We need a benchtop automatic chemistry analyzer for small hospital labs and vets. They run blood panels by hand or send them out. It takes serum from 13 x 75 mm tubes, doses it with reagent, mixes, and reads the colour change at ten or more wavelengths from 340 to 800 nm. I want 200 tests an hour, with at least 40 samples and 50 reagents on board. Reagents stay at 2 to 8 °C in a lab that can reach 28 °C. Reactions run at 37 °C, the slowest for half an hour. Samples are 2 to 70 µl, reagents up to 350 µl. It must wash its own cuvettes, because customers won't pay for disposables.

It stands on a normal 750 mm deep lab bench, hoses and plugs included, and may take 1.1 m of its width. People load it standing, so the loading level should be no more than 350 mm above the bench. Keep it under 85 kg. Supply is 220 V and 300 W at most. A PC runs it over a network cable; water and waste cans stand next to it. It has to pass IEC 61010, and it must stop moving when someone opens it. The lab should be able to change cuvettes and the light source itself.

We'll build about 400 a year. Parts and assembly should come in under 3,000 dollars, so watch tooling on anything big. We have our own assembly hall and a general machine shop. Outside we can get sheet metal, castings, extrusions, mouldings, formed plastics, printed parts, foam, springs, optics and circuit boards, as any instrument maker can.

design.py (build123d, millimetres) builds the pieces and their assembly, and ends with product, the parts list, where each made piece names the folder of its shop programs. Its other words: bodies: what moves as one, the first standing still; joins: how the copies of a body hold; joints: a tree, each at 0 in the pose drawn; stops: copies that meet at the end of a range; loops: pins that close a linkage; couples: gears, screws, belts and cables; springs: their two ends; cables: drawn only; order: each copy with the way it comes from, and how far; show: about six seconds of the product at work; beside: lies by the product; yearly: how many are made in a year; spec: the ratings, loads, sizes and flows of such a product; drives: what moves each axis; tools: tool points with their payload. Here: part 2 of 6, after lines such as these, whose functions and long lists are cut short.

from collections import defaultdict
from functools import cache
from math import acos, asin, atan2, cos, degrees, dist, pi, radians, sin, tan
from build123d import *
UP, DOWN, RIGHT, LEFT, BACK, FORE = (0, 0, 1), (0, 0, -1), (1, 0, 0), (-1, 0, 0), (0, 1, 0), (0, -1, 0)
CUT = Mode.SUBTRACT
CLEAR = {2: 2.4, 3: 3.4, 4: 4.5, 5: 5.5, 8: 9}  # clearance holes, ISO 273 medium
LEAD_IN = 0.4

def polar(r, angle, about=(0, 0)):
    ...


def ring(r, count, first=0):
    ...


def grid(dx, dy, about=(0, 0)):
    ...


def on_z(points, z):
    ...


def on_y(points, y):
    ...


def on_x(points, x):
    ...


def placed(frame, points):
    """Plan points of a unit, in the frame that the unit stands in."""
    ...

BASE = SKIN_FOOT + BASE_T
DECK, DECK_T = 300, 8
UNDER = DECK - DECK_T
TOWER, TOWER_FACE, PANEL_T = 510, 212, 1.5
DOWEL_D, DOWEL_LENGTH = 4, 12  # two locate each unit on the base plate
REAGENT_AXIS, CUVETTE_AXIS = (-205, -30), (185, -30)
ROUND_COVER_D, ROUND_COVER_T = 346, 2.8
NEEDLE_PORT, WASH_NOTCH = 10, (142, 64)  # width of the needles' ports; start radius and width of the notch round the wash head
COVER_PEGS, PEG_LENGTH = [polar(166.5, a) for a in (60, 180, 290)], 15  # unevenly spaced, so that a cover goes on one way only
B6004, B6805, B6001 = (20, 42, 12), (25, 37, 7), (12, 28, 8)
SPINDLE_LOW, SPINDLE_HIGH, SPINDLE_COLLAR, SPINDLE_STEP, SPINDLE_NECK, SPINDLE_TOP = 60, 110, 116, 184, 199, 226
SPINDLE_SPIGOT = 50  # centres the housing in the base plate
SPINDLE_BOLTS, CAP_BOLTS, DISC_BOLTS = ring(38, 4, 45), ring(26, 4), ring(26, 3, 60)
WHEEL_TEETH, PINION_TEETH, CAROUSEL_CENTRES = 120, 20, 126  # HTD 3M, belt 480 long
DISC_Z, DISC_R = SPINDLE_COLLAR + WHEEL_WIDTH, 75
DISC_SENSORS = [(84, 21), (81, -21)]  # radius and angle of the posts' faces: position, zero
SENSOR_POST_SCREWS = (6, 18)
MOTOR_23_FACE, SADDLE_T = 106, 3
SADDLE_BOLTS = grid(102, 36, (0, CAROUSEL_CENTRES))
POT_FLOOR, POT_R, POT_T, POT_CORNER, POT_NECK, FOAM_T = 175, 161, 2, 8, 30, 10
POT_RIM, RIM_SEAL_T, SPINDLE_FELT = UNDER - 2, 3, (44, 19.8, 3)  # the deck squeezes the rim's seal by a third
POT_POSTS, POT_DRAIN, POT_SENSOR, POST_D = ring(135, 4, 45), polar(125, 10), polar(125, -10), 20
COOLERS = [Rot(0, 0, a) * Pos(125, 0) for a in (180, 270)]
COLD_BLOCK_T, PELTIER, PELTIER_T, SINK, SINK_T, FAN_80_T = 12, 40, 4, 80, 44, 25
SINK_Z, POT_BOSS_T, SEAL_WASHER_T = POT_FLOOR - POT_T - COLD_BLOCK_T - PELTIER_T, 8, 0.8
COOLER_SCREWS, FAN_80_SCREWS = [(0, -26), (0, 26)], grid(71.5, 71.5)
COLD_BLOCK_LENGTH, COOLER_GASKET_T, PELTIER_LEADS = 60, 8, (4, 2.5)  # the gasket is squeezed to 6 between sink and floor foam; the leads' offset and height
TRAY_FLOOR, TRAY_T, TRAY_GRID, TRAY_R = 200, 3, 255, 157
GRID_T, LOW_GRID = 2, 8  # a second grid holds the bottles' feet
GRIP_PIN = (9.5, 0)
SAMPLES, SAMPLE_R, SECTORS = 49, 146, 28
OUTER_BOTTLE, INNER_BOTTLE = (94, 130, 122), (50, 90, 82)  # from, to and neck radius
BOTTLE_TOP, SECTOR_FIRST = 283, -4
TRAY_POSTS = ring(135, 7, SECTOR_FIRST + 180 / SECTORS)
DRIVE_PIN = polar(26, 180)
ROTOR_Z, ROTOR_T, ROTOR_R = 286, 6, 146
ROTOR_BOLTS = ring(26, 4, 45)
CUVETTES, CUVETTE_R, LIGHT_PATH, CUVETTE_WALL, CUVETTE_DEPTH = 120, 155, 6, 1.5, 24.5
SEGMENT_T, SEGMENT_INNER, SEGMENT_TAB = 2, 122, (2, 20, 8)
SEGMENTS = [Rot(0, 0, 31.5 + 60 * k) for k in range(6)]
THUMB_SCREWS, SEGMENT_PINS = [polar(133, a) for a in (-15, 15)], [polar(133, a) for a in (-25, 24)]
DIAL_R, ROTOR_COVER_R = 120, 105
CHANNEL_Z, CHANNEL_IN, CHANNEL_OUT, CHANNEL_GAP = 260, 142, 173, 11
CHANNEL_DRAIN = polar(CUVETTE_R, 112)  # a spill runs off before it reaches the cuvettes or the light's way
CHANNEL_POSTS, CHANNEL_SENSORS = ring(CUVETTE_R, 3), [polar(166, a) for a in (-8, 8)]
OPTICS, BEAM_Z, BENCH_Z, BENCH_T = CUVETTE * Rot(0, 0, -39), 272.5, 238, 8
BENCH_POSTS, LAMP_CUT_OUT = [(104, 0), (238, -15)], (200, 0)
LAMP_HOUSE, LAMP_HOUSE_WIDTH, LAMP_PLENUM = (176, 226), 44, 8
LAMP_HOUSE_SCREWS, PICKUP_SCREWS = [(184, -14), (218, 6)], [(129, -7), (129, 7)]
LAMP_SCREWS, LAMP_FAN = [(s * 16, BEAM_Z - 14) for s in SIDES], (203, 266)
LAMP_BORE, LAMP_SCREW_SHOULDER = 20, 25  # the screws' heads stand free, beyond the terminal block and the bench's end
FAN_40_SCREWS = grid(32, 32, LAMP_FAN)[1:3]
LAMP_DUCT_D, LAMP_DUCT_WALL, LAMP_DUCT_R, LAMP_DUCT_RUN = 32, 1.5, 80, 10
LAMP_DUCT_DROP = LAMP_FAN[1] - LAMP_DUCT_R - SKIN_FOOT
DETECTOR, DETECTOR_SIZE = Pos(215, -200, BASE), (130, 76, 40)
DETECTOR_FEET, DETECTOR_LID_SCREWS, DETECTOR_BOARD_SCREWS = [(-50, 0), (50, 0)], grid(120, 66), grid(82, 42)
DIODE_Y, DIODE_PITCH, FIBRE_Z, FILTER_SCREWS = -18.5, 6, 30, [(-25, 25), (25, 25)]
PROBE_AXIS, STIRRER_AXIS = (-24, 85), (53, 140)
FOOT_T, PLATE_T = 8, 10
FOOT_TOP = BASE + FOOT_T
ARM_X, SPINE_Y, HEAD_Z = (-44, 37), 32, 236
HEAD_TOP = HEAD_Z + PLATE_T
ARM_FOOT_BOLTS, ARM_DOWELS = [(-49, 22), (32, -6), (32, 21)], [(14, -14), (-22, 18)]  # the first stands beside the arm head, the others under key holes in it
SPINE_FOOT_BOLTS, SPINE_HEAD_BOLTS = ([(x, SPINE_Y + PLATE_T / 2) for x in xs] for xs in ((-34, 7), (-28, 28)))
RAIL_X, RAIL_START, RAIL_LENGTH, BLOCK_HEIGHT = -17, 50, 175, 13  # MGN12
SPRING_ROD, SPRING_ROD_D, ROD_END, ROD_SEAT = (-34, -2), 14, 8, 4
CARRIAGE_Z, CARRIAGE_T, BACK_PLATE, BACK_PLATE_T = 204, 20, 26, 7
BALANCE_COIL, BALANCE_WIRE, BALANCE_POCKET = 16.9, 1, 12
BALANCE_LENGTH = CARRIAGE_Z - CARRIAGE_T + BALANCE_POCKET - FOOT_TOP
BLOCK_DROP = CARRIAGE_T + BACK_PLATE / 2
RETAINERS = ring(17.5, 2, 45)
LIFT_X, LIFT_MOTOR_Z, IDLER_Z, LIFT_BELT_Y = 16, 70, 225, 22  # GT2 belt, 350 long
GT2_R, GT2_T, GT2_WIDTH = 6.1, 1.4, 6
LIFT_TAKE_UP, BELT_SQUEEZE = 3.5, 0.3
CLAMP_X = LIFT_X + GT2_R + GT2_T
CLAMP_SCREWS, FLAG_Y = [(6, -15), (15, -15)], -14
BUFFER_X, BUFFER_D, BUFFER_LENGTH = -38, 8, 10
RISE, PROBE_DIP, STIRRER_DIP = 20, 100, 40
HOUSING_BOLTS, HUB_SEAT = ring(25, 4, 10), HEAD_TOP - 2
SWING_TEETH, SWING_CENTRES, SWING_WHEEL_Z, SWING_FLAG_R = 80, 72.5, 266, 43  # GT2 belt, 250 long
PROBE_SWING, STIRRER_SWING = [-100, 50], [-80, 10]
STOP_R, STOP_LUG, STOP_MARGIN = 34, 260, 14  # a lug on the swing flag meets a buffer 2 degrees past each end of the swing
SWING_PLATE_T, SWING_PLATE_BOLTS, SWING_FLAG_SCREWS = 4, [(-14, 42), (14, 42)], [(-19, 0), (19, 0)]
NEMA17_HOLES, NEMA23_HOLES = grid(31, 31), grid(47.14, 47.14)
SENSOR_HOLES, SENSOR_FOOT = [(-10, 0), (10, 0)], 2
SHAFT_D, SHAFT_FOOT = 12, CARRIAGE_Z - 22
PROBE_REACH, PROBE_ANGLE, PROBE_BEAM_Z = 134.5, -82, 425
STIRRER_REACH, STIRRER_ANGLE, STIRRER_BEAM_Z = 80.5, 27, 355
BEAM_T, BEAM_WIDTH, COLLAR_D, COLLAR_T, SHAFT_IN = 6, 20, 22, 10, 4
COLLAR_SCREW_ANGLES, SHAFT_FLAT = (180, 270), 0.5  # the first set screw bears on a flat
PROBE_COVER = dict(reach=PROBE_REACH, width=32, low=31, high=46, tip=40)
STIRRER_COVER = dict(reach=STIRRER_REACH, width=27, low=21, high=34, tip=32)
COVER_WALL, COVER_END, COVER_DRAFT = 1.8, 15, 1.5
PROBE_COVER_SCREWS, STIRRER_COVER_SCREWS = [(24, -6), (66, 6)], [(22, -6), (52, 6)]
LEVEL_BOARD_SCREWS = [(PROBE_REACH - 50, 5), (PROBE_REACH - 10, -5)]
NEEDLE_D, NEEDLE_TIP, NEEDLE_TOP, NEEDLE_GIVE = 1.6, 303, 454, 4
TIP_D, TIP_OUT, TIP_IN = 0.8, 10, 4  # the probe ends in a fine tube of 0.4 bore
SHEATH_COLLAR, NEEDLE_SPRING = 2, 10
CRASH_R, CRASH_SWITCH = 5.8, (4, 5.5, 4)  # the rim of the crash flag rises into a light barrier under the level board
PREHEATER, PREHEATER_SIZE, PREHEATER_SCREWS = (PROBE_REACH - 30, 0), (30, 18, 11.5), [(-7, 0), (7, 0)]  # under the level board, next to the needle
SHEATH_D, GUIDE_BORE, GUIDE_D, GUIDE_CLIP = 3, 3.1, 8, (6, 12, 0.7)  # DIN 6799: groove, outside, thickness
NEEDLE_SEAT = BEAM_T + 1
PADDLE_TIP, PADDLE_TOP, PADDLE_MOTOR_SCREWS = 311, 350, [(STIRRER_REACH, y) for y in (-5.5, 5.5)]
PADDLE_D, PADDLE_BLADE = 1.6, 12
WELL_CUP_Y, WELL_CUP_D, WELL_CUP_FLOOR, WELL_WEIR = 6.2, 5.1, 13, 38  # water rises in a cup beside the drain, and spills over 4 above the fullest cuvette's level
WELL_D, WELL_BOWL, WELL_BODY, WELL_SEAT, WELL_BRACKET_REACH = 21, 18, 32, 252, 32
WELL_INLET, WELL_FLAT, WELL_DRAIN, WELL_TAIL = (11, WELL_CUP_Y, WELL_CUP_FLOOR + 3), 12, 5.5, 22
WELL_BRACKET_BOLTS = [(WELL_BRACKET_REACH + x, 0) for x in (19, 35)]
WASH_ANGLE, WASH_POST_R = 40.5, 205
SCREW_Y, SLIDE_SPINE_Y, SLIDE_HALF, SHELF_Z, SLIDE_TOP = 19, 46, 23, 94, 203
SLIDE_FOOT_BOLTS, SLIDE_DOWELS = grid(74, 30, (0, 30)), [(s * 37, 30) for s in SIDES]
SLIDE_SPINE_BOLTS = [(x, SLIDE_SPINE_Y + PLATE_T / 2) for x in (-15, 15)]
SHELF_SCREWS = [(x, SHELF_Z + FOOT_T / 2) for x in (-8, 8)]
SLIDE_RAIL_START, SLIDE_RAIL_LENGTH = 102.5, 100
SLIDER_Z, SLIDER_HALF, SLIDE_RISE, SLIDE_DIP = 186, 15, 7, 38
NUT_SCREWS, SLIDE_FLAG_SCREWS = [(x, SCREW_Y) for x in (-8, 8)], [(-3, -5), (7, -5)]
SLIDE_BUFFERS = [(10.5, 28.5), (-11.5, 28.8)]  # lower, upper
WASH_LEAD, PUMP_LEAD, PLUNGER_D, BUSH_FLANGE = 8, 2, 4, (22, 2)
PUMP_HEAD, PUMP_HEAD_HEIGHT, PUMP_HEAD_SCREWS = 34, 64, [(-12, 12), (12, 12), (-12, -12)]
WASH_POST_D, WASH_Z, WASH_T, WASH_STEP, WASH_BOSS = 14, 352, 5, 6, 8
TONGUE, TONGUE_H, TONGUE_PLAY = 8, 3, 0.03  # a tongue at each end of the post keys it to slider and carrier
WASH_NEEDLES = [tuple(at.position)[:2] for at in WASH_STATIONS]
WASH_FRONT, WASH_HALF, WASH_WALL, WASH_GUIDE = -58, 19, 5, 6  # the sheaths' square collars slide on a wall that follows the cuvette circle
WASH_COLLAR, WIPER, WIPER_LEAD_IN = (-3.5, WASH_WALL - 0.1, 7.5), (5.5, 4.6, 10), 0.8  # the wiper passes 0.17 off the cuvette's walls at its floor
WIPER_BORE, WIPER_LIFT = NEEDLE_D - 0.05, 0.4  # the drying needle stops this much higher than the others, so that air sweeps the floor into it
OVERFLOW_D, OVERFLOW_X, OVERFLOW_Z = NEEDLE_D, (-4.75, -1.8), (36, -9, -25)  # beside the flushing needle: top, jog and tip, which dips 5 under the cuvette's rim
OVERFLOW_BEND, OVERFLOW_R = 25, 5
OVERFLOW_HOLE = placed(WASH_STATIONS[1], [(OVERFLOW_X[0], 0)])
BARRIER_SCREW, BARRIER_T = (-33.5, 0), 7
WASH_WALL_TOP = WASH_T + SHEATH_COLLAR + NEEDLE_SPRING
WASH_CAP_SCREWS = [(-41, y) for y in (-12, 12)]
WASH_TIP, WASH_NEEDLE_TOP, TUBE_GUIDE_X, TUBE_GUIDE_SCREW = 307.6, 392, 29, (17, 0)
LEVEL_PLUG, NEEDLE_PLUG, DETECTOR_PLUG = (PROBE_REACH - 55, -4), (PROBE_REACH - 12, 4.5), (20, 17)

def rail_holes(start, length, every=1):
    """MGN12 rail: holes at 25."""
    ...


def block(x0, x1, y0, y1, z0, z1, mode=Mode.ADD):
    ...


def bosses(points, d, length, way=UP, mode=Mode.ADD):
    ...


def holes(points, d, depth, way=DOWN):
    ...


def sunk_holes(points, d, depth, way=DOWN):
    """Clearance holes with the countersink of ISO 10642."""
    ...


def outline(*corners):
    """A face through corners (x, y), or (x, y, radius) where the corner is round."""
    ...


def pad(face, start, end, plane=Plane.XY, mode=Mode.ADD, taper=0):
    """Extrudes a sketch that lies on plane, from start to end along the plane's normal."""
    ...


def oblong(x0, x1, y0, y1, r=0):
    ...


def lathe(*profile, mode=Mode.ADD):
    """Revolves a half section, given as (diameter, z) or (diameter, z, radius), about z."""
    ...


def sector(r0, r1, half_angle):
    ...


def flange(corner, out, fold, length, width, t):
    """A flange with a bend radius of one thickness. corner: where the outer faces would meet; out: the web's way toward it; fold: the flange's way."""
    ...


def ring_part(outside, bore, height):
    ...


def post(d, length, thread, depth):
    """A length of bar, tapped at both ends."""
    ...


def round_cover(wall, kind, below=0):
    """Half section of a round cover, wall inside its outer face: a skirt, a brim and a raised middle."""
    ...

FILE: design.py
def meeting(axis, reach, centre, r):
    """The direction of an arm whose tip lies on a circle about centre: of the two, the one nearer to the front for the probe, the one farther from it for the stirrer."""
    d = dist(axis, centre)
    toward, aside = degrees(atan2(centre[1] - axis[1], centre[0] - axis[0])), degrees(acos((d * d + reach * reach - r * r) / (2 * d * reach)))
    return toward + aside if axis == STIRRER_AXIS or centre == REAGENT_AXIS else toward - aside


def station(axis, reach, centre, r):
    """Where that tip lies, about centre."""
    x, y = polar(reach, meeting(axis, reach, centre, r), axis)
    return x - centre[0], y - centre[1]


def round_cover_room(kind, below):
    with BuildPart() as part:
        lathe(*round_cover(ROUND_COVER_T, kind, below))
    return part.part


def cover_part(kind, opening, ports=()):
    with BuildPart() as part:
        lathe(*round_cover(0, kind))
        add(round_cover_room(kind, 1), mode=CUT)
        holes([(0, 0, 40)], 8, 40)
        holes(on_z(COVER_PEGS, 40), 4, 40)
        pad(opening, -1, 40, mode=CUT)
        if ports:
            holes(on_z(ports, 40), NEEDLE_PORT, 40)
    return part.part


def needle_slot():
    """Follows the probe's arc over the samples and both rings of reagents."""
    with BuildSketch() as slot:
        SlotArc(Edge.make_three_point_arc(*[station(PROBE_AXIS, PROBE_REACH, REAGENT_AXIS, r) for r in (SAMPLE_R, OUTER_BOTTLE[2], INNER_BOTTLE[2])]), NEEDLE_PORT)
    return slot.face()


def wash_notch():
    """Open to the rim, so that the cover slides out from under the wash head."""
    return Rot(0, 0, WASH_ANGLE) * oblong(WASH_NOTCH[0], ROUND_COVER_D / 2 + 10, -WASH_NOTCH[1] / 2, WASH_NOTCH[1] / 2, 8)


@cache
def make_reagent_cover():
    return cover_part("reagent", needle_slot())


@cache
def make_cuvette_cover():
    return cover_part("cuvette", wash_notch(), [station(axis, reach, CUVETTE_AXIS, CUVETTE_R) for axis, reach in ((PROBE_AXIS, PROBE_REACH), (STIRRER_AXIS, STIRRER_REACH))])


@cache
def make_cover_peg():
    with BuildPart() as part:
        lathe((0, -PEG_LENGTH), (2.5, -PEG_LENGTH), (3.9, 1.5 - PEG_LENGTH), (3.9, 0), (6, 0), (6, 1), (0, 1))
    return part.part


@cache
def make_cover_knob():
    with BuildPart() as part:
        lathe((0, -2.5), (7.9, -2.5), (7.9, 0), (16, 0), (11, 9, 12), (19, 18, 1), (19, 20, 0.8), (0, 20))
    return part.part


# ================================================================ carousel spindle
@cache
def make_spindle_housing():
    seat, top, c = SPINDLE_LOW - BASE, SPINDLE_HIGH - BASE, LEAD_IN
    with BuildPart() as part:
        lathe((36, -4), (SPINDLE_SPIGOT - 0.05 - 2 * c, -4), (SPINDLE_SPIGOT - 0.05, c - 4), (SPINDLE_SPIGOT - 0.05, 0),
              (90 - 2 * c, 0), (90, c), (90, 10 - c), (90 - 2 * c, 10), (62, 10, 1), (62, top - c), (62 - 2 * c, top),
              (B6004[1] + 2 * c, top), (B6004[1], top - c), (B6004[1], seat), (36, seat))  # 6004 seat, H7
        holes(on_z(SPINDLE_BOLTS, 10), CLEAR[5], 10)
        holes(on_z(CAP_BOLTS, top), 4, 12)
    return part.part


@cache
def make_bearing_spacer():
    return ring_part(B6004[1] - 0.2, 36, SPINDLE_HIGH - SPINDLE_LOW - 2 * B6004[2])


@cache
def make_inner_spacer():  # 0.02 shorter than the outer one: the pair's preload
    return ring_part(26, B6004[0] + 0.1, SPINDLE_HIGH - SPINDLE_LOW - 2 * B6004[2] - 0.02)


@cache
def make_bearing_cap():
    with BuildPart() as part:
        add(ring_part(64, 36, 2))
        holes(on_z(CAP_BOLTS, 2), CLEAR[4], 2)
    return part.part


WHEEL_SCREW_Z, HUB_SCREW_Z = DISC_Z + 6, SPINDLE_STEP + 4.5


@cache
def make_spindle():
    foot, c = SPINDLE_LOW + 0.5, LEAD_IN
    with BuildPart() as part:
        lathe((0, foot), (20 - 2 * c, foot), (20.01, foot + c), (20.01, SPINDLE_HIGH), (26, SPINDLE_HIGH), (26, SPINDLE_COLLAR), (19.98, SPINDLE_COLLAR),
              (19.98, SPINDLE_STEP - c), (19.98 - 2 * c, SPINDLE_STEP), (15.98, SPINDLE_STEP), (15.98, SPINDLE_NECK - c), (15.98 - 2 * c, SPINDLE_NECK), (9.6, SPINDLE_NECK),
              (9.6, SPINDLE_NECK + 3), (12, SPINDLE_NECK + 3), (12, SPINDLE_TOP - 1), (10, SPINDLE_TOP), (0, SPINDLE_TOP))  # 6004 seats, k5; M12 at the top
        holes([(0, 0, foot)], 8, 20, UP)
        for r, z in ((10, WHEEL_SCREW_Z), (8, HUB_SCREW_Z)):  # seats for the set screws
            holes([(r + 1, 0, z)], 5.2, 2, LEFT)
    return part.part


@cache
def make_code_disc():
    with BuildPart() as part:
        with BuildSketch():
            Circle(DISC_R)
            with PolarLocations(DISC_R, CUVETTES):
                Rectangle(7, 1.8, mode=CUT)
            with PolarLocations(DISC_R, 1, DISC_SENSORS[1][1]):  # one deeper slot marks zero
                Rectangle(14, 1.8, mode=CUT)
            Circle(18.2, mode=CUT)
        extrude(amount=1)
        holes(on_z(DISC_BOLTS, 1), CLEAR[3], 1)
    return part.part


@cache
def make_sensor_post():
    z = DISC_Z + 0.5 - BASE
    with BuildPart() as part:
        block(0, 25, -6, 6, 0, z + 15)
        holes([(x, 0, 0) for x in SENSOR_POST_SCREWS], 4, 14, UP)
        holes([(0, 0, z + x) for x, _ in SENSOR_HOLES], 3, 9, RIGHT)
    return part.part


@cache
def make_motor_saddle():
    t, top, leg, toe = SADDLE_T, MOTOR_23_FACE - BASE + SADDLE_T, 36, 62
    outer = [(toe, t), (leg + t, t, t), (leg + t, top, 2 * t)]
    inner = [(leg, top - t, t), (leg, 0, 2 * t), (toe, 0)]
    with BuildPart() as part:
        pad(outline(*outer, *[(-p[0], *p[1:]) for p in outer[::-1] + inner[::-1]], *inner), -32, 32, Plane.XZ)
        with BuildSketch(Plane.XY.offset(t)):  # slots, to tension the belt
            with Locations(*[(x, y - CAROUSEL_CENTRES) for x, y in SADDLE_BOLTS]):
                SlotOverall(9.5, CLEAR[5], rotation=90)
        extrude(amount=-t, mode=CUT)
        holes([(0, 0, top)], 38.4, t)  # NEMA 23
        holes(on_z(NEMA23_HOLES, top), CLEAR[4], t)
    return part.part


# ================================================================ cooled carousel
def cooler_points(points):
    return [p for at in COOLERS for p in placed(at, points)]


@cache
def make_cold_pot():
    d, top = 2 * POT_R, POT_RIM - POT_FLOOR
    with BuildPart() as part:
        lathe((POT_NECK, 0), (d, 0, POT_CORNER), (d, top), (d + 2 * POT_T, top), (d + 2 * POT_T, -POT_T, POT_CORNER + POT_T), (POT_NECK, -POT_T))
        holes(on_z(POT_POSTS + cooler_points(COOLER_SCREWS), 0), CLEAR[4], POT_T)
        holes(on_z([POT_DRAIN], 0), 4.5, POT_T)
    return part.part


@cache
def make_pot_boss():  # takes the M5 thread of drain or thermistor
    return ring_part(POST_D, 5, POT_BOSS_T)


@cache
def make_air_duct():  # the coolers draw room air from under the cabinet
    return ring_part(SINK, SINK - 4, SINK_Z - SINK_T - FAN_80_T - BASE)


@cache
def make_pot_collar():  # keeps condensate from the spindle
    with BuildPart() as part:
        lathe((23, -6), (29.8, -6), (29.8, 0), (40, 0), (40, 2), (29, 2), (29, 8), (23, 8))
    return part.part


@cache
def make_pot_jacket():
    with BuildPart() as part:
        add(ring_part(2 * (POT_R + POT_T + FOAM_T), 2 * (POT_R + POT_T), POT_RIM - POT_FLOOR + POT_T))
        block(-200, 0, -0.5, 0.5, 0, 200, CUT)
    return part.part


@cache
def make_rim_seal():  # soft closed-cell foam; keeps the cabinet's warm air from the reagents
    return ring_part(2 * (POT_R + POT_T + FOAM_T), 2 * POT_R, RIM_SEAL_T)


@cache
def make_pot_floor_foam():
    with BuildPart() as part:
        with BuildSketch():
            Circle(POT_R + POT_T + FOAM_T)
            Circle(16, mode=CUT)
            with Locations(*COOLERS):
                Rectangle(PELTIER, COLD_BLOCK_LENGTH, mode=CUT)
        extrude(amount=FOAM_T)
        holes(on_z(POT_POSTS + [POT_DRAIN, POT_SENSOR], FOAM_T), POST_D + 1, FOAM_T)
    return part.part


@cache
def make_pot_post():
    return post(POST_D, POT_FLOOR - POT_T - BASE, 4, 14)


@cache
def make_cold_block():
    with BuildPart() as part:
        block(-PELTIER / 2, PELTIER / 2, -COLD_BLOCK_LENGTH / 2, COLD_BLOCK_LENGTH / 2, 0, COLD_BLOCK_T)
        holes(on_z(COOLER_SCREWS, COLD_BLOCK_T), CLEAR[4], COLD_BLOCK_T)
    return part.part


@cache
def make_drive_flange():  # also flings condensate off
    top, c = TRAY_FLOOR - TRAY_T - SPINDLE_STEP, LEAD_IN
    with BuildPart() as part:
        lathe((16 + 2 * c, 0), (36, 0), (36, top - 4), (64, top - 4), (64, top), (16, top), (16, c))
        holes([(18, 0, HUB_SCREW_Z - SPINDLE_STEP)], 5, 12, LEFT)
        holes(on_z([DRIVE_PIN], top), 3.98, 4)
    return part.part


def wedge(size, margin=0):
    """The plan of a reagent bottle, or with a margin that of its pocket."""
    near, far = size[0] - margin, size[1] + margin
    half = [r * tan(pi / SECTORS) - 1.8 + margin for r in (near, far)]
    return outline((near, -half[0], 2), (far, -half[1], 6 if size == OUTER_BOTTLE else 4), (far, half[1], 6 if size == OUTER_BOTTLE else 4), (near, half[0], 2))


@cache
def make_tray_floor():
    with BuildPart() as part:
        add(ring_part(2 * TRAY_R, 16.2, TRAY_T))
        holes(on_z(ring(SAMPLE_R, SAMPLES), TRAY_T), 6.5, TRAY_T)
        holes(on_z(TRAY_POSTS, TRAY_T), CLEAR[3], TRAY_T)
        holes(on_z([DRIVE_PIN], TRAY_T), 4.2, TRAY_T)
    return part.part


@cache
def make_tray_grid():
    with BuildPart() as part:
        with BuildSketch():
            Circle(TRAY_R)
            Circle(40, mode=CUT)
            with PolarLocations(SAMPLE_R, SAMPLES):
                Circle(6.8, mode=CUT)  # sample tubes, 13 x 75
            with PolarLocations(0, SECTORS, SECTOR_FIRST):
                add([wedge(OUTER_BOTTLE, 0.4), wedge(INNER_BOTTLE, 0.4)], mode=CUT)
        extrude(amount=GRID_T)
        holes(on_z(TRAY_POSTS, GRID_T), CLEAR[3], GRID_T)
    return part.part


@cache
def make_hand_nut():
    with BuildPart() as part:
        lathe((0, 0), (30, 0), (30, 70), (0, 70))
        holes([(0, 0, 0)], 12, 34, UP)  # M12
        holes([(0, 0, 70)], 4, 12)
        holes(on_z([GRIP_PIN], 70), 2.9, 6)
    return part.part


@cache
def make_hand_nut_grip():
    with BuildPart() as part:
        lathe((0, 0), (30, 0), (38, 4), (38, 8, 1.5), (0, 8))
        sunk_holes([(0, 0, 8)], 4, 8)
        holes(on_z([GRIP_PIN], 0), 3.1, 5, UP)  # the pin carries the hand's torque
    return part.part


def bottle(size):
    height = BOTTLE_TOP - TRAY_FLOOR
    shoulder = outline((size[0] - 1, height - 19), (size[2] - 7, height - 11, 3), (size[1] + 1, height - 11), (size[1] + 1, height), (size[0] - 1, height))
    with BuildPart() as part:
        pad(wedge(size), 0, height - 11)
        pad(shoulder, -20, 20, Plane.XZ, CUT)
        bosses([(size[2], 0, height - 14)], 13, 14)
        pad(wedge(size, -1), 1, height - 21, mode=CUT)
        holes([(size[2], 0, height)], 10.5, 24)
    return part.part


@cache
def make_outer_bottle():
    return bottle(OUTER_BOTTLE)


@cache
def make_inner_bottle():
    return bottle(INNER_BOTTLE)


@cache
def make_rotor_hub():
    top, c = ROTOR_Z - SPINDLE_STEP, LEAD_IN
    with BuildPart() as part:
        lathe((16 + 2 * c, 0), (40, 0), (40, top - 8, 3), (64, top - 8), (64, top), (39.97, top), (39.97, top + 4 - c), (39.97 - 2 * c, top + 4), (28, top + 4), (28, 18), (16, 18), (16, c))
        holes([(20, 0, HUB_SCREW_Z - SPINDLE_STEP)], 5, 14, LEFT)
        holes(on_z(ROTOR_BOLTS, top), 4, 8)
    return part.part


def segment_points(points):
    return [p for at in SEGMENTS for p in placed(at, points)]


@cache
def make_cuvette_rotor():
    with BuildPart() as part:
        add(ring_part(2 * ROTOR_R, 40, ROTOR_T))
        holes(on_z(ROTOR_BOLTS, ROTOR_T), CLEAR[4], ROTOR_T)
        holes(on_z(segment_points(THUMB_SCREWS), ROTOR_T), 4, ROTOR_T)
        holes(on_z(segment_points(SEGMENT_PINS), ROTOR_T), 2.98, ROTOR_T)
    return part.part


@cache
def segment_body():
    """Twenty cuvettes as one bar under their flange."""
    half, outer = 30 - 0.1, LIGHT_PATH / 2 + CUVETTE_WALL
    with BuildPart() as part:
        pad(sector(SEGMENT_INNER, CUVETTE_R + outer + 1, half), 0, SEGMENT_T)
        pad(-sector(CUVETTE_R - outer, CUVETTE_R + outer, half - 0.02), 0, SEGMENT_T - CUVETTE_DEPTH - CUVETTE_WALL, taper=0.6)
        thick, long, high = SEGMENT_TAB  # to lift it by
        pad(oblong(SEGMENT_INNER + 0.5, SEGMENT_INNER + 0.5 + thick, -long / 2, long / 2, 0.8), SEGMENT_T, SEGMENT_T + high, taper=1)
    return part.part


@cache
def segment_cores():
    count = CUVETTES // len(SEGMENTS)
    with BuildPart() as part:
        with BuildSketch(Plane.XY.offset(SEGMENT_T)):
            with PolarLocations(CUVETTE_R, count, -30 + 180 / CUVETTES, 60):
                Rectangle(LIGHT_PATH + 0.3, 5.4)
        extrude(amount=-CUVETTE_DEPTH, taper=0.55)
        bosses(on_z(THUMB_SCREWS, 0), 5, SEGMENT_T)
        bosses(on_z(SEGMENT_PINS[:1], 0), 3.1, SEGMENT_T)
        with BuildSketch():  # one pin locates, the other clocks
            with Locations(SEGMENT_PINS[1]):
                SlotOverall(4, 3.1, rotation=90)
        extrude(amount=SEGMENT_T)
    return part.part


@cache
def make_cuvette_segment():
    with BuildPart() as part:
        add(segment_body())
        add(segment_cores(), mode=CUT)
    return part.part


def clamp_body():
    with BuildPart() as part:
        pad(sector(SEGMENT_INNER + 3.5, 143, 29.8), 0, 2)
        pad(oblong(131.5, 134.5, -9, 9, 1.2), 2, 8, taper=1.5)  # a tab to lift it by
    return part.part


def clamp_cores():
    with BuildPart() as part:
        bosses(on_z(THUMB_SCREWS + SEGMENT_PINS, 0), 5, 2)
    return part.part


@cache
def make_segment_clamp():
    with BuildPart() as part:
        add(clamp_body())
        add(clamp_cores(), mode=CUT)
    return part.part


@cache
def make_dial_ring():
    with BuildPart() as part:
        add(ring_part(2 * DIAL_R, 2 * ROTOR_COVER_R + 0.4, 5))
    return part.part


@cache
def make_rotor_cover():
    return ring_part(2 * ROTOR_COVER_R, 66.4, 4)


@cache
def make_rotor_cap():
    with BuildPart() as part:
        lathe((62, 0), (66, 0), (66, 10, 3), (0, 10), (0, 7), (62, 7))
    return part.part


def channel_section():
    """The heated channel's profile as (radius, height): the cuvettes run in its groove."""
    near, far = CUVETTE_R - CHANNEL_GAP / 2, CUVETTE_R + CHANNEL_GAP / 2
    return [(CHANNEL_IN, 0), (CHANNEL_OUT, 0), (CHANNEL_OUT, 30), (far, 30), (far, 6), (near, 6), (near, 24), (CHANNEL_IN, 24)]


@cache
def make_heated_channel():
    with BuildPart() as part:
        lathe(*[(2 * r, z) for r, z in channel_section()])
        sunk_holes(on_z(CHANNEL_POSTS, 6), 4, 6)
        holes(on_z([CHANNEL_DRAIN], 6), 8, 6)
        holes(on_z(COVER_PEGS, 30), 4.5, 8)
        for point, d in zip(CHANNEL_SENSORS, (5, 4)):  # thermistor, cut-out
            holes([(*point, 0)], d, 10, UP)
        turn = OPTICS.orientation.Z
        holes([(*polar(CHANNEL_OUT + 1, turn), BEAM_Z - CHANNEL_Z)], 2.8, 32, (*polar(-1, turn), 0))  # the light's way: 140 microlitres cover it
    return part.part


@cache
def make_foil_heater():
    with BuildPart() as part:
        add(ring_part(2 * CHANNEL_OUT - 2, 2 * CHANNEL_IN + 2, 1))
        holes(on_z(CHANNEL_POSTS, 1), POST_D + 1, 1)
        holes(on_z([*CHANNEL_SENSORS, CHANNEL_DRAIN], 1), 17, 1)
    return part.part


@cache
def make_channel_foam():  # from post to post
    with BuildPart() as part:
        pad(sector(CHANNEL_IN, CHANNEL_OUT, 48), 0, FOAM_T)
    return part.part


@cache
def make_channel_post():
    return post(POST_D, CHANNEL_Z - BASE, 4, 14)


@cache
def make_bench_post():
    return post(POST_D, BENCH_Z - BASE, 4, 14)


@cache
def make_optics_bench():
    with BuildPart() as part:
        pad(oblong(BENCH_POSTS[0][0] - 12, BENCH_POSTS[1][0] + 12, -22, 22, 4), 0, BENCH_T)
        holes(on_z(LAMP_HOUSE_SCREWS + PICKUP_SCREWS, BENCH_T), CLEAR[4], BENCH_T)
        sunk_holes(on_z(BENCH_POSTS, BENCH_T), 4, BENCH_T)  # flush, so that the lamp draws out over them
        holes(on_z([LAMP_CUT_OUT], BENCH_T), 4, BENCH_T)
    return part.part


@cache
def make_lamp_house():
    near, far = LAMP_HOUSE
    half, foot = LAMP_HOUSE_WIDTH / 2, BENCH_Z + BENCH_T
    with BuildPart() as part:
        block(near, far, -half - LAMP_PLENUM, half, foot, UNDER - 5)
        holes([(far, 0, BEAM_Z)], LAMP_BORE, 38, LEFT)
        holes([(far, 0, BEAM_Z)], 12.1, 45, LEFT)  # seat of the lens
        holes([(far, 0, BEAM_Z)], 9, far - near, LEFT)
        holes(on_y([LAMP_FAN], -half - LAMP_PLENUM), 37, LAMP_PLENUM, BACK)  # the fan blows into this plenum, past the bulb and into the duct
        holes(on_y([LAMP_FAN], -half), 28, 2 * half, BACK)
        holes(on_x(LAMP_SCREWS, far), 3, 9, LEFT)
        holes(on_y(FAN_40_SCREWS, -half - LAMP_PLENUM), 3, 8, BACK)
        holes(on_z(LAMP_HOUSE_SCREWS, foot), 4, 11, UP)
    return part.part


@cache
def make_lamp_duct():  # takes the lamp's warm air out through the base plate
    bend = (0, LAMP_DUCT_RUN + LAMP_DUCT_R, -LAMP_DUCT_R)
    with BuildPart() as part:
        with BuildLine():
            Line((0, 0, 0), (0, LAMP_DUCT_RUN, 0))
            TangentArc((0, LAMP_DUCT_RUN, 0), bend, tangent=BACK)
            Line(bend, (*bend[:2], -LAMP_DUCT_R - LAMP_DUCT_DROP))
        with BuildSketch(Plane.XZ):
            Circle(LAMP_DUCT_D / 2)
            Circle(LAMP_DUCT_D / 2 - LAMP_DUCT_WALL, mode=CUT)
        sweep()
    return part.part


@cache
def make_fibre_pickup():
    foot, x = BENCH_Z + BENCH_T, PICKUP_SCREWS[0][0]
    with BuildPart() as part:
        block(x - 10, x + 10, -12.5, 12.5, foot, BEAM_Z + 7)
        holes([(x + 10, 0, BEAM_Z)], 6.05, 20, LEFT)
        holes([(x, 0, BEAM_Z + 7)], 3, 7)
        holes(on_z(PICKUP_SCREWS, foot), 4, 11, UP)
    return part.part


@cache
def make_detector_box():
    x, y, height = DETECTOR_SIZE[0] / 2, DETECTOR_SIZE[1] / 2, DETECTOR_SIZE[2]
    with BuildPart() as part:
        pad(oblong(-x, x, -y, y, 4), 0, height)
        pad(oblong(-x + 10, x - 10, -y + 4, y - 4, 8.5), 6, height, mode=CUT)
        holes(on_z(DETECTOR_FEET, 6), CLEAR[4], 6)
        holes(on_z(DETECTOR_BOARD_SCREWS, 6), 3, 6)
        holes(on_z(DETECTOR_LID_SCREWS, height), 3, 9)
        holes([(x, DIODE_Y, FIBRE_Z)], 6.05, 10, LEFT)
        holes([(x - 5, DIODE_Y, height)], 3, height - FIBRE_Z)
        holes(on_y(FILTER_SCREWS, -y), CLEAR[3], 4, BACK)
        holes([(DETECTOR_PLUG[0], y, 30)], 8.5, 4, FORE)  # the signal lead
    return part.part

@cache
def make_detector_lid():
    x, y = DETECTOR_SIZE[0] / 2, DETECTOR_SIZE[1] / 2
    with BuildPart() as part:
        pad(oblong(-x, x, -y, y, 4), 0, PANEL_T)
        holes(on_z(DETECTOR_LID_SCREWS, PANEL_T), CLEAR[3], PANEL_T)
    return part.part


# ================================================================ swing-and-lift unit
def head_sensor_holes(x):
    return [(x + dx, FLAG_Y) for dx, _ in SENSOR_HOLES]


@cache
def make_arm_foot():
    with BuildPart() as part:
        pad(oblong(ARM_X[0], ARM_X[1] + 3, -20, SPINE_Y + PLATE_T + 2, 3), 0, FOOT_T)
        pad(oblong(ARM_X[0] - 13, ARM_X[0] + 5, 13, 31, 3), 0, FOOT_T)  # an ear for the screw beside the arm head
        holes(on_z(ARM_FOOT_BOLTS, FOOT_T), CLEAR[5], FOOT_T)
        holes(on_z(ARM_DOWELS, FOOT_T), DOWEL_D + 0.05, FOOT_T)
        holes(on_z([SPRING_ROD], FOOT_T), ROD_END + 0.2, ROD_SEAT)
        sunk_holes(on_z(SPINE_FOOT_BOLTS, 0), 5, FOOT_T, UP)
    return part.part


def buffer_heights(dip):
    return CARRIAGE_Z + RISE + BUFFER_D / 2, CARRIAGE_Z - dip - CARRIAGE_T - BUFFER_D / 2


def swing_buffers(swing):
    return [polar(STOP_R, STOP_LUG + end + side * STOP_MARGIN) for end, side in zip(swing, (-1, 1))]


@cache
def make_arm_spine():
    face, motor = SPINE_Y, (LIFT_X, LIFT_MOTOR_Z + LIFT_TAKE_UP / 2 - 1)
    with BuildPart() as part:
        block(*ARM_X, face, face + PLATE_T, FOOT_TOP, HEAD_Z)
        with BuildSketch(Plane.XZ.offset(-face)):  # NEMA 17, in slots to tension the belt
            with Locations(motor):
                SlotOverall(22.4 + LIFT_TAKE_UP, 22.4, rotation=90)
                with Locations(*NEMA17_HOLES):
                    SlotOverall(CLEAR[3] + LIFT_TAKE_UP, CLEAR[3], rotation=90)
        extrude(amount=-PLATE_T, mode=CUT)
        holes([(RAIL_X, face, z) for z in rail_holes(RAIL_START, RAIL_LENGTH, 3)], 3, PLATE_T, BACK)
        holes([(BUFFER_X, face, z) for z in {*buffer_heights(PROBE_DIP), *buffer_heights(STIRRER_DIP)}], 3, 6, BACK)
        holes([(LIFT_X, face, IDLER_Z)], 4, PLATE_T, BACK)
        holes(on_z(SPINE_FOOT_BOLTS, FOOT_TOP), 5, 11, UP)
        holes(on_z(SPINE_HEAD_BOLTS, HEAD_Z), 5, 14)
    return part.part


@cache
def make_arm_head():
    back = SPINE_Y + PLATE_T
    with BuildPart() as part:
        pad(outline((ARM_X[0], back + 2.5, 2), (ARM_X[0], -2, 8), (-14, -39, 16), (22, -39, 10), (40, -18, 4), (40, back + 8, 2), (-19, back + 8, 2), (-25, back + 2.5, 8)), 0, PLATE_T)
        holes([(0, 0, PLATE_T)], 33, PLATE_T)
        holes([(0, 0, PLATE_T)], 43, HEAD_TOP - HUB_SEAT)  # register of the housing
        holes(on_z(HOUSING_BOLTS, PLATE_T), 3, PLATE_T)
        holes(on_z(SWING_PLATE_BOLTS, PLATE_T), 4, PLATE_T)
        holes(on_z(ARM_FOOT_BOLTS[1:], PLATE_T), 6, PLATE_T)  # for the key to the foot's screws
        sunk_holes(on_z(SPINE_HEAD_BOLTS, PLATE_T), 5, PLATE_T)
        holes(on_z([SPRING_ROD], 0), ROD_END + 0.2, ROD_SEAT, UP)
        holes(on_z(swing_buffers(PROBE_SWING) + swing_buffers(STIRRER_SWING), PLATE_T), 3, PLATE_T)
        holes(on_z(head_sensor_holes(CLAMP_X + 1), 0), 3, 7, UP)
    return part.part


@cache
def make_spring_rod():  # guides the spring; z = 0 is its lower shoulder
    length, end, c = HEAD_Z - FOOT_TOP - 0.5, ROD_SEAT - 0.5, LEAD_IN
    with BuildPart() as part:
        lathe((0, -end), (ROD_END - 2 * c, -end), (ROD_END, c - end), (ROD_END, 0), (SPRING_ROD_D, 0), (SPRING_ROD_D, length), (ROD_END, length),
              (ROD_END, length + end - c), (ROD_END - 2 * c, length + end), (0, length + end))
    return part.part


@cache
def make_balance_spring():  # the room that its coils fill
    return ring_part(BALANCE_COIL, BALANCE_COIL - 2 * BALANCE_WIRE, BALANCE_LENGTH)


@cache
def make_carriage():  # z = 0 is its top
    back, low = SPINE_Y - BLOCK_HEIGHT, -CARRIAGE_T
    with BuildPart() as part:
        pad(outline((ARM_X[0], 30, 1), (ARM_X[0], -10, 9), (-18, -19, 6), (10, -19, 8), (18, -6, 8), (18, 0, 3.5), (CLAMP_X, 1, 1), (CLAMP_X, back), (-34, back, 3.2), (-34, 30, 1)), low, 0)
        anvil, reach = LIFT_X + GT2_R + BELT_SQUEEZE, LIFT_BELT_Y + GT2_WIDTH + 1
        pad(outline((5, back - 1), (5, back), (LIFT_X - 2, back, 3.2), (LIFT_X - 2, reach, 1), (anvil, reach, 1), (anvil, back + 2, 3.2), (CLAMP_X, back - 1)), low, low + 10)  # the belt's anvil
        block(RAIL_X - 13, RAIL_X + 13, back - BACK_PLATE_T, back, low - BACK_PLATE, low)
        holes([(0, 0, 0)], B6001[1] - 0.02, 2 * B6001[2])  # 6001 seat, N7
        holes([(0, 0, 0)], 23, CARRIAGE_T)
        holes(on_z([SPRING_ROD], 0), SPRING_ROD_D + 0.5, CARRIAGE_T)
        holes(on_z([SPRING_ROD], low), BALANCE_COIL + 0.6, BALANCE_POCKET, UP)  # the spring's seat
        holes(on_z(RETAINERS, 0), 3, 8)
        holes(on_x(CLAMP_SCREWS, CLAMP_X), 3, 7.5, LEFT)
        holes(on_y(grid(20, 15, (RAIL_X, -BLOCK_DROP)), back), CLEAR[3], BACK_PLATE_T, FORE)
    return part.part


def flag_plate(back, z, top, screws):
    """A plate on a slide's side, whose finger rises into the zero switch."""
    with BuildPart() as part:
        pad(outline((FLAG_Y - 3, z - 5, 1), (back, z - 5, 1), (back, z + 5, 1), (FLAG_Y + 3, z + 5, 1), (FLAG_Y + 3, top), (FLAG_Y - 3, top)), 0, 2, Plane.YZ)
        holes(on_x(screws, 0), CLEAR[3], 2, RIGHT)
    return part.part


@cache
def make_belt_clamp():
    return flag_plate(LIFT_BELT_Y + GT2_WIDTH + 1, CLAMP_SCREWS[0][1], 6.5, CLAMP_SCREWS)


@cache
def make_hub_housing():  # z = 0 is the bearings' underside
    pair, step, c = 2 * B6805[2], HEAD_TOP - HUB_SEAT, LEAD_IN
    with BuildPart() as part:
        lathe((B6805[1] + 2 * c, 0.2), (42.96 - 2 * c, 0.2), (42.96, 0.2 + c), (42.96, step), (58, step), (58, step + 4), (43, step + 4), (43, pair + 3), (33, pair + 3),
              (33, pair), (B6805[1], pair), (B6805[1], 0.2 + c))  # 6805 seat, H7
        holes(on_z(HOUSING_BOLTS, step + 4), CLEAR[3], 4)
    return part.part


@cache
def make_swing_hub():
    seat, pair, collar, top, c = B6805[0] + 0.01, 2 * B6805[2], SWING_WHEEL_Z - 1 - HUB_SEAT, 39, LEAD_IN
    with BuildPart() as part:
        lathe((16, -4), (seat - 2 * c, -4), (seat, -4 + c), (seat, -1.25), (23.9, -1.25), (23.9, 0), (seat, 0), (seat, pair), (28.5, pair), (28.5, collar), (24.98, collar),
              (24.98, top - c), (24.98 - 2 * c, top), (21.03 + 2 * c, top), (21.03, top - c), (21.03, top - 35), (16, top - 35))  # 6805 seat, k5; groove for DIN 471 25
    return part.part


@cache
def make_swing_flag():
    with BuildPart() as part:
        with BuildSketch():
            Circle(23)
            add(oblong(-3, 3, 0, SWING_FLAG_R - 1.5))
            add(Rot(0, 0, STOP_LUG) * oblong(0, STOP_R - 1.5, -3, 3))
            Circle(12.6, mode=CUT)
        extrude(amount=1)
        flange((0, SWING_FLAG_R + 0.5, 1), BACK, DOWN, 6, 10, 1)
        flange((*polar(STOP_R + 0.5, STOP_LUG), 1), (*polar(1, STOP_LUG), 0), DOWN, 6, 15, 1)
        holes(on_z(SWING_FLAG_SCREWS, 1), CLEAR[3], 1)
    return part.part


@cache
def make_swing_motor_plate():
    t = SWING_PLATE_T
    with BuildPart() as part:
        with BuildSketch():
            add(oblong(-21, 21, 29.5, SWING_CENTRES + 21, 3))
            with Locations(*SWING_PLATE_BOLTS):  # slots, to tension the belt
                SlotOverall(7.5, CLEAR[4], rotation=90, mode=CUT)
        extrude(amount=t)
        holes([(0, SWING_CENTRES, t)], 22.3, t)  # NEMA 17
        holes(on_z(grid(31, 31, (0, SWING_CENTRES)), t), CLEAR[3], t)
        holes([(0, SWING_FLAG_R + x, t) for x, _ in SENSOR_HOLES], 3, t)
    return part.part


# ================================================================ probe and stirrer
def arm_beam(reach, cover_screws):
    with BuildPart() as part:
        with BuildSketch():
            Circle(COLLAR_D / 2)
            add(oblong(0, reach + 10, -BEAM_WIDTH / 2, BEAM_WIDTH / 2, 4))
        extrude(amount=BEAM_T)
        bosses([(0, 0, 0)], COLLAR_D, COLLAR_T, DOWN)
        holes([(0, 0, -COLLAR_T)], SHAFT_D + 0.02, COLLAR_T + SHAFT_IN, UP)
        holes([(0, 0, BEAM_T)], 8.5, BEAM_T)
        for angle in COLLAR_SCREW_ANGLES:
            holes([(*polar(COLLAR_D / 2, angle), -COLLAR_T / 2)], 4, 7, (*polar(-1, angle), 0))
        holes(on_z(cover_screws, BEAM_T), CLEAR[3], BEAM_T)
    return part.part


@cache
def make_probe_beam():
    with BuildPart() as part:
        add(arm_beam(PROBE_REACH, PROBE_COVER_SCREWS))
        holes([(PROBE_REACH, 0, BEAM_T)], GUIDE_D, BEAM_T)
        holes(on_z(LEVEL_BOARD_SCREWS, BEAM_T), 3, BEAM_T)
        holes(on_z(placed(Pos(*PREHEATER), PREHEATER_SCREWS), BEAM_T), CLEAR[3], BEAM_T)
    return part.part


@cache
def make_stirrer_beam():
    with BuildPart() as part:
        add(arm_beam(STIRRER_REACH, STIRRER_COVER_SCREWS))
        holes([(STIRRER_REACH, 0, BEAM_T)], 6.05, BEAM_T)
        holes(on_z(PADDLE_MOTOR_SCREWS, BEAM_T), CLEAR[2], BEAM_T)
    return part.part


@cache
def cover_body(wall, reach, width, low, high, tip):
    """An arm's cover as a solid, wall inside its outer face: low over the shaft, with a hump toward the tip."""
    end = reach + COVER_END
    crest = [(-30, low - 2), (0.12 * reach, low, 0.45 * reach - 8 + wall), (0.6 * reach, high + 2, 0.9 * reach - wall), (end + 15, tip - 1)]
    with BuildPart() as part:
        pad(oblong(-COVER_END + wall, end - wall, -width / 2 + wall, width / 2 - wall, 9.5 - wall), -1, high + 5, taper=COVER_DRAFT)
        pad(outline((-30, -5), *[(p[0], p[1] - 1.02 * wall, *p[2:]) for p in crest], (end + 15, -5)), -width, width, Plane.XZ, Mode.INTERSECT)
        fillet([e for e in part.edges() if e.bounding_box().min.Z > 5 and not (e.geom_type == GeomType.LINE and abs(e.center().Y) < 0.01 and 0 < e.center().X < reach)], 6 - wall)
    return part.part


def cover_room(size, screws):
    """What the mould's core forms: the room under the cover, less its two screw bosses."""
    with BuildPart() as part:
        add(cover_body(COVER_WALL, **size))
        with Locations(*on_z(screws, BEAM_T)):
            Cone(2.6, 3, size["high"], align=(Align.CENTER, Align.CENTER, Align.MIN), mode=CUT)
        with Locations(*on_z(screws, BEAM_T)):
            Cone(1.2, 1.1, 11, align=(Align.CENTER, Align.CENTER, Align.MIN))
    return part.part


def arm_cover(size, screws):
    with BuildPart() as part:
        add(cover_body(0, **size))
        add(cover_room(size, screws), mode=CUT)
    return part.part


@cache
def make_probe_cover():
    return arm_cover(PROBE_COVER, PROBE_COVER_SCREWS)


@cache
def make_stirrer_cover():
    return arm_cover(STIRRER_COVER, STIRRER_COVER_SCREWS)


@cache
def make_needle_guide():  # insulates the needle, which senses the liquid's level; a slip fit under a clip, so that its bore keeps its size
    bore, seat, (groove, _, clip) = GUIDE_BORE, GUIDE_D - 0.04, GUIDE_CLIP
    with BuildPart() as part:
        lathe((bore, -11), (5.5, -11), (seat, -8), (seat, -clip - 0.05), (groove, -clip - 0.05), (groove, 0), (seat, 0), (seat, BEAM_T), (11, BEAM_T), (11, NEEDLE_SEAT), (bore, NEEDLE_SEAT))
    return part.part


def sheath_profile(guide, length, collar):
    """z = 0 is the collar's seat."""
    stop = SHEATH_COLLAR + NEEDLE_SPRING - NEEDLE_GIVE
    return (1.65, -length), (guide - 0.6, -length), (guide, 0.3 - length), (guide, 0), (collar, 0), (collar, SHEATH_COLLAR), (4, SHEATH_COLLAR), (4, stop), (3, stop), (3, 17), (1.65, 17)


@cache
def make_needle_sheath():
    with BuildPart() as part:
        lathe(*sheath_profile(SHEATH_D, 10, 6))
    return part.part


@cache
def make_crash_flag():  # round, for the probe may turn in its guide
    top = SHEATH_COLLAR + NEEDLE_SPRING - NEEDLE_GIVE - 1.4
    with BuildPart() as part:
        lathe((6.1, 0.2), (2 * CRASH_R + 1, 0.2), (2 * CRASH_R + 1, top), (2 * CRASH_R - 1, top), (2 * CRASH_R - 1, SHEATH_COLLAR), (6.1, SHEATH_COLLAR))
    return part.part


@cache
def make_needle_spring():  # the room that its coils fill
    return ring_part(5.4, 4.6, NEEDLE_SPRING)


@cache
def make_probe_needle():
    return ring_part(NEEDLE_D, TIP_D, NEEDLE_TOP - NEEDLE_TIP - TIP_OUT)


@cache
def make_probe_tip():  # laser-welded into the needle: a dose leaves it as a jet, at 2.4 m/s
    return ring_part(TIP_D, TIP_D / 2, TIP_OUT + TIP_IN)


@cache
def make_paddle():
    d, blade = PADDLE_D, PADDLE_BLADE
    with BuildPart() as part:
        block(-0.2 * d, 0.2 * d, -0.98 * d, 0.98 * d, 0, blade)
        with BuildSketch(Plane.XY.offset(blade)):
            Rectangle(0.4 * d, 1.96 * d)
        with BuildSketch(Plane.XY.offset(blade + 1.2 * d)):
            Circle(d / 2)
        loft()
        bosses([(0, 0, blade + 1.2 * d)], d, PADDLE_TOP - PADDLE_TIP - blade - 1.2 * d)
    return part.part


@cache
def make_paddle_coupling():  # bonded in a jig that holds the blade true to 0.1
    with BuildPart() as part:
        lathe((PADDLE_D + 0.05, 0), (5, 0), (5, 12), (2.05, 12), (2.05, 5.5), (PADDLE_D + 0.05, 5.5))
    return part.part


def rinse_well_blank():
    """z = 0 is its seat; the spigot is M10 x 1, and ends in a tail for 7 mm hose."""
    top = DECK - WELL_SEAT
    with BuildPart() as part:
        lathe((WELL_DRAIN, -WELL_TAIL), (7.2, -WELL_TAIL), (8, 3 - WELL_TAIL), (8, -10), (9, -10), (10, -9.5), (10, -2), (8.5, -2), (8.5, 0), (WELL_BODY, 0), (WELL_BODY, top - DECK_T - 1),
              (WELL_D, top - DECK_T - 1), (WELL_D, top), (WELL_BOWL, top), (WELL_BOWL, WELL_WEIR), (WELL_DRAIN, WELL_WEIR))
    return part.part


@cache
def make_rinse_well():
    x, _, z = WELL_INLET
    with BuildPart() as part:
        add(rinse_well_blank())
        holes([(0, WELL_CUP_Y, WELL_WEIR)], WELL_CUP_D, WELL_WEIR - WELL_CUP_FLOOR)
        block(x, WELL_BODY, -WELL_BODY, WELL_BODY, z - WELL_FLAT / 2, z + WELL_FLAT / 2, CUT)  # a flat for the barb's sealing ring
        holes([WELL_INLET], 5, x - 1.5, LEFT)
    return part.part


@cache
def make_well_bracket():
    t, top, x = SADDLE_T, WELL_SEAT - BASE, WELL_BRACKET_REACH
    with BuildPart() as part:
        pad(outline((-12, top), (x + t, top, 2 * t), (x + t, t, t), (x + 45, t), (x + 45, 0), (x, 0, 2 * t), (x, top - t, t), (-12, top - t)), -11, 11, Plane.XZ)
        holes([(0, 0, top)], 10.5, t)
        with BuildSketch():
            with Locations(*WELL_BRACKET_BOLTS):
                SlotOverall(8.5, CLEAR[5])
        extrude(amount=t, mode=CUT)
    return part.part


# ================================================================ screw slide, wash head and dosing pump
@cache
def make_slide_foot():
    with BuildPart() as part:
        pad(oblong(-44, 44, 7, SLIDE_SPINE_Y + PLATE_T + 3, 3), 0, FOOT_T)
        holes(on_z(SLIDE_FOOT_BOLTS, FOOT_T), CLEAR[5], FOOT_T)
        holes(on_z(SLIDE_DOWELS, FOOT_T), DOWEL_D + 0.05, FOOT_T)
        sunk_holes(on_z(SLIDE_SPINE_BOLTS, 0), 5, FOOT_T, UP)
    return part.part


@cache
def make_slide_spine():
    face = SLIDE_SPINE_Y
    with BuildPart() as part:
        block(-SLIDE_HALF, SLIDE_HALF, face, face + PLATE_T, FOOT_TOP, SLIDE_TOP)
        holes([(0, face, z) for z in rail_holes(SLIDE_RAIL_START, SLIDE_RAIL_LENGTH)], 3, PLATE_T, BACK)
        holes(on_y(SHELF_SCREWS, face), CLEAR[4], PLATE_T, BACK)
        holes(on_z(SLIDE_SPINE_BOLTS, FOOT_TOP), 5, 16, UP)
        holes(on_z(SLIDE_SPINE_BOLTS, SLIDE_TOP), 5, 16)
    return part.part


@cache
def make_motor_shelf():
    with BuildPart() as part:
        pad(outline((-SLIDE_HALF, SLIDE_SPINE_Y), (-SLIDE_HALF, -3, 4), (SLIDE_HALF, -3, 4), (SLIDE_HALF, SLIDE_SPINE_Y)), 0, FOOT_T)
        holes([(0, SCREW_Y, 0)], 22.1, 2.5, UP)  # NEMA 17
        holes([(0, SCREW_Y, 0)], 12.5, FOOT_T, UP)
        holes(on_z(grid(31, 31, (0, SCREW_Y)), FOOT_T), CLEAR[3], FOOT_T)
        holes([(x, SLIDE_SPINE_Y, z - SHELF_Z) for x, z in SHELF_SCREWS], 4, 12, FORE)
        holes(on_z(SLIDE_BUFFERS[:1], FOOT_T), 3, FOOT_T)
    return part.part


@cache
def make_slide_head():
    with BuildPart() as part:
        pad(oblong(-SLIDE_HALF, 32, -20, SLIDE_SPINE_Y + PLATE_T + 2, 3), 0, PLATE_T)
        holes([(0, 0, PLATE_T)], 18, PLATE_T)
        holes([(0, 0, PLATE_T)], BUSH_FLANGE[0] + 0.5, BUSH_FLANGE[1])
        sunk_holes(on_z(SLIDE_SPINE_BOLTS, PLATE_T), 5, PLATE_T)
        holes(on_z(PUMP_HEAD_SCREWS, PLATE_T), CLEAR[3], PLATE_T)
        holes(on_z(head_sensor_holes(SLIDER_HALF + 1) + SLIDE_BUFFERS[1:], PLATE_T), 3, PLATE_T)
    return part.part


def tongue(play=0):
    """The plan of the sockets for the wash post, or with play that of its tongues."""
    with BuildSketch(mode=Mode.PRIVATE) as plan:
        SlotOverall(WASH_POST_D - 0.5 - play, TONGUE - play)
    return plan.face()


@cache
def make_slider():  # z = 0 is its top
    back = SLIDE_SPINE_Y - BLOCK_HEIGHT
    with BuildPart() as part:
        pad(oblong(-SLIDER_HALF, SLIDER_HALF, -9, back, 1), -PLATE_T, 0)
        pad(Rot(0, 0, WASH_ANGLE) * tongue(), -TONGUE_H - 0.3, 0, mode=CUT)
        pad(oblong(-SLIDER_HALF, SLIDER_HALF, back - BACK_PLATE_T, back, 1), -PLATE_T - BACK_PLATE, -PLATE_T)
        holes([(0, 0, 0)], CLEAR[5], PLATE_T)
        holes([(0, SCREW_Y, 0)], 10.5, PLATE_T)
        holes(on_z(NUT_SCREWS, 0), 3, PLATE_T)
        holes(on_x(SLIDE_FLAG_SCREWS, SLIDER_HALF), 3, 7.5, LEFT)
        holes(on_y(grid(20, 15, (0, -PLATE_T - BACK_PLATE / 2)), back), CLEAR[3], BACK_PLATE_T, FORE)
    return part.part


@cache
def make_slide_flag():
    return flag_plate(13, SLIDE_FLAG_SCREWS[0][1], 5, SLIDE_FLAG_SCREWS)


def wash_post_blank():
    return post(WASH_POST_D - 0.05, WASH_Z - SLIDER_Z + 2 * TONGUE_H, 5, 20)


@cache
def make_wash_post():
    length = WASH_Z - SLIDER_Z + 2 * TONGUE_H
    with BuildPart() as part:
        add(wash_post_blank())
        for z in (0, length - TONGUE_H):
            pad(oblong(-8, 8, -8, 8) - tongue(TONGUE_PLAY), z, z + TONGUE_H, mode=CUT)
    return part.part


@cache
def make_wash_carrier():
    back, half = WASH_CAP_SCREWS[0][0] + 4, WASH_HALF
    with BuildPart() as part:
        pad(oblong(back - 12, back, -half, half, 2), WASH_T, WASH_WALL_TOP)
        holes([(-WASH_POST_R, 0, WASH_WALL_TOP)], 2 * (CUVETTE_R + WASH_WALL), WASH_WALL_TOP)
        pad(outline((22, -11, 4), (22, 11, 4), (back, 11, 4.5), (back, half, 2), (WASH_FRONT, half, 2), (WASH_FRONT, -half, 2), (back, -half, 2), (back, -11, 4.5)), 0, WASH_T)
        pad(oblong(WASH_FRONT, back - 4, -half, half, 2), -WASH_STEP, 0)  # lengthens the sheaths' guides
        bosses([(0, 0, WASH_T)], 18, WASH_BOSS - WASH_T)
        pad(tongue(), 0, TONGUE_H + 0.3, mode=CUT)
        holes([(0, 0, 0)], CLEAR[5], WASH_BOSS, UP)
        holes(on_z(WASH_NEEDLES, WASH_T), WASH_GUIDE, WASH_T + WASH_STEP)
        holes(on_z(OVERFLOW_HOLE, WASH_T), OVERFLOW_D + 0.1, WASH_T + WASH_STEP)
        holes(on_z(WASH_CAP_SCREWS, WASH_WALL_TOP), 3, 9)
        holes(on_z([TUBE_GUIDE_SCREW, BARRIER_SCREW], WASH_T), 3, WASH_T)
    return part.part


def wash_sheath_blank():
    with BuildPart() as part:
        lathe(*sheath_profile(WASH_GUIDE - 0.04, WASH_T + WASH_STEP + 1, 12.6))
    return part.part


def wash_collar():
    front, back, width = WASH_COLLAR
    return oblong(front, back, -width / 2, width / 2, 0.3)


@cache
def make_wash_sheath():  # its square collar keeps it from turning, and cuts the light barrier when it lifts
    with BuildPart() as part:
        add(wash_sheath_blank())
        pad(wash_collar(), -20, 20, mode=Mode.INTERSECT)
    return part.part


@cache
def make_wash_cap():
    with BuildPart() as part:
        pad(oblong(WASH_FRONT, WASH_CAP_SCREWS[0][0] + 4, -WASH_HALF, WASH_HALF, 2), 0, 3)
        holes(on_z(WASH_NEEDLES, 3), CLEAR[3], 3)
        holes(on_z(OVERFLOW_HOLE, 3), OVERFLOW_D + 0.6, 3)
        holes(on_z(WASH_CAP_SCREWS, 3), CLEAR[3], 3)
    return part.part


@cache
def make_tube_guide():
    with BuildPart() as part:
        pad(oblong(13, TUBE_GUIDE_X + 10, -10, 10, 3), 0, 12)
        holes([(TUBE_GUIDE_X, 0, 12)], 12.5, 12)
        holes(on_z([TUBE_GUIDE_SCREW], 12), CLEAR[3], 12)
    return part.part


@cache
def make_wash_needle():
    return ring_part(NEEDLE_D, 1.2, WASH_NEEDLE_TOP - WASH_TIP)


def overflow_jog():
    """The length of the slanted piece between the overflow needle's two bends."""
    return (OVERFLOW_X[1] - OVERFLOW_X[0] - 2 * OVERFLOW_R * (1 - cos(radians(OVERFLOW_BEND)))) / sin(radians(OVERFLOW_BEND))


@cache
def make_overflow_needle():
    (top, jog, tip), corner = OVERFLOW_Z, OVERFLOW_R * tan(radians(OVERFLOW_BEND / 2))
    drop = (OVERFLOW_X[1] - OVERFLOW_X[0]) / tan(radians(OVERFLOW_BEND))
    with BuildPart() as part:
        with BuildLine(Plane.XZ):
            FilletPolyline((OVERFLOW_X[0], top), (OVERFLOW_X[0], jog - corner), (OVERFLOW_X[1], jog - corner - drop), (OVERFLOW_X[1], tip), radius=OVERFLOW_R)
        with BuildSketch(Plane((OVERFLOW_X[0], 0, top), z_dir=UP)):
            Circle(OVERFLOW_D / 2)
            Circle(OVERFLOW_D / 2 - 0.2, mode=CUT)
        sweep()
    return part.part


@cache
def make_wiper_tip():  # pressed on, and pulled off to change the drying needle
    x, y, height = WIPER[0] / 2, WIPER[1] / 2, WIPER[2]
    with BuildPart() as part:
        block(-x, x, -y, y, 0, height)
        chamfer(part.edges().group_by(Axis.Z)[0], WIPER_LEAD_IN)
        holes([(0, 0, height)], WIPER_BORE, height)
        chamfer(part.edges().filter_by(GeomType.CIRCLE).sort_by(Axis.Z)[-1], 0.6)
    return part.part
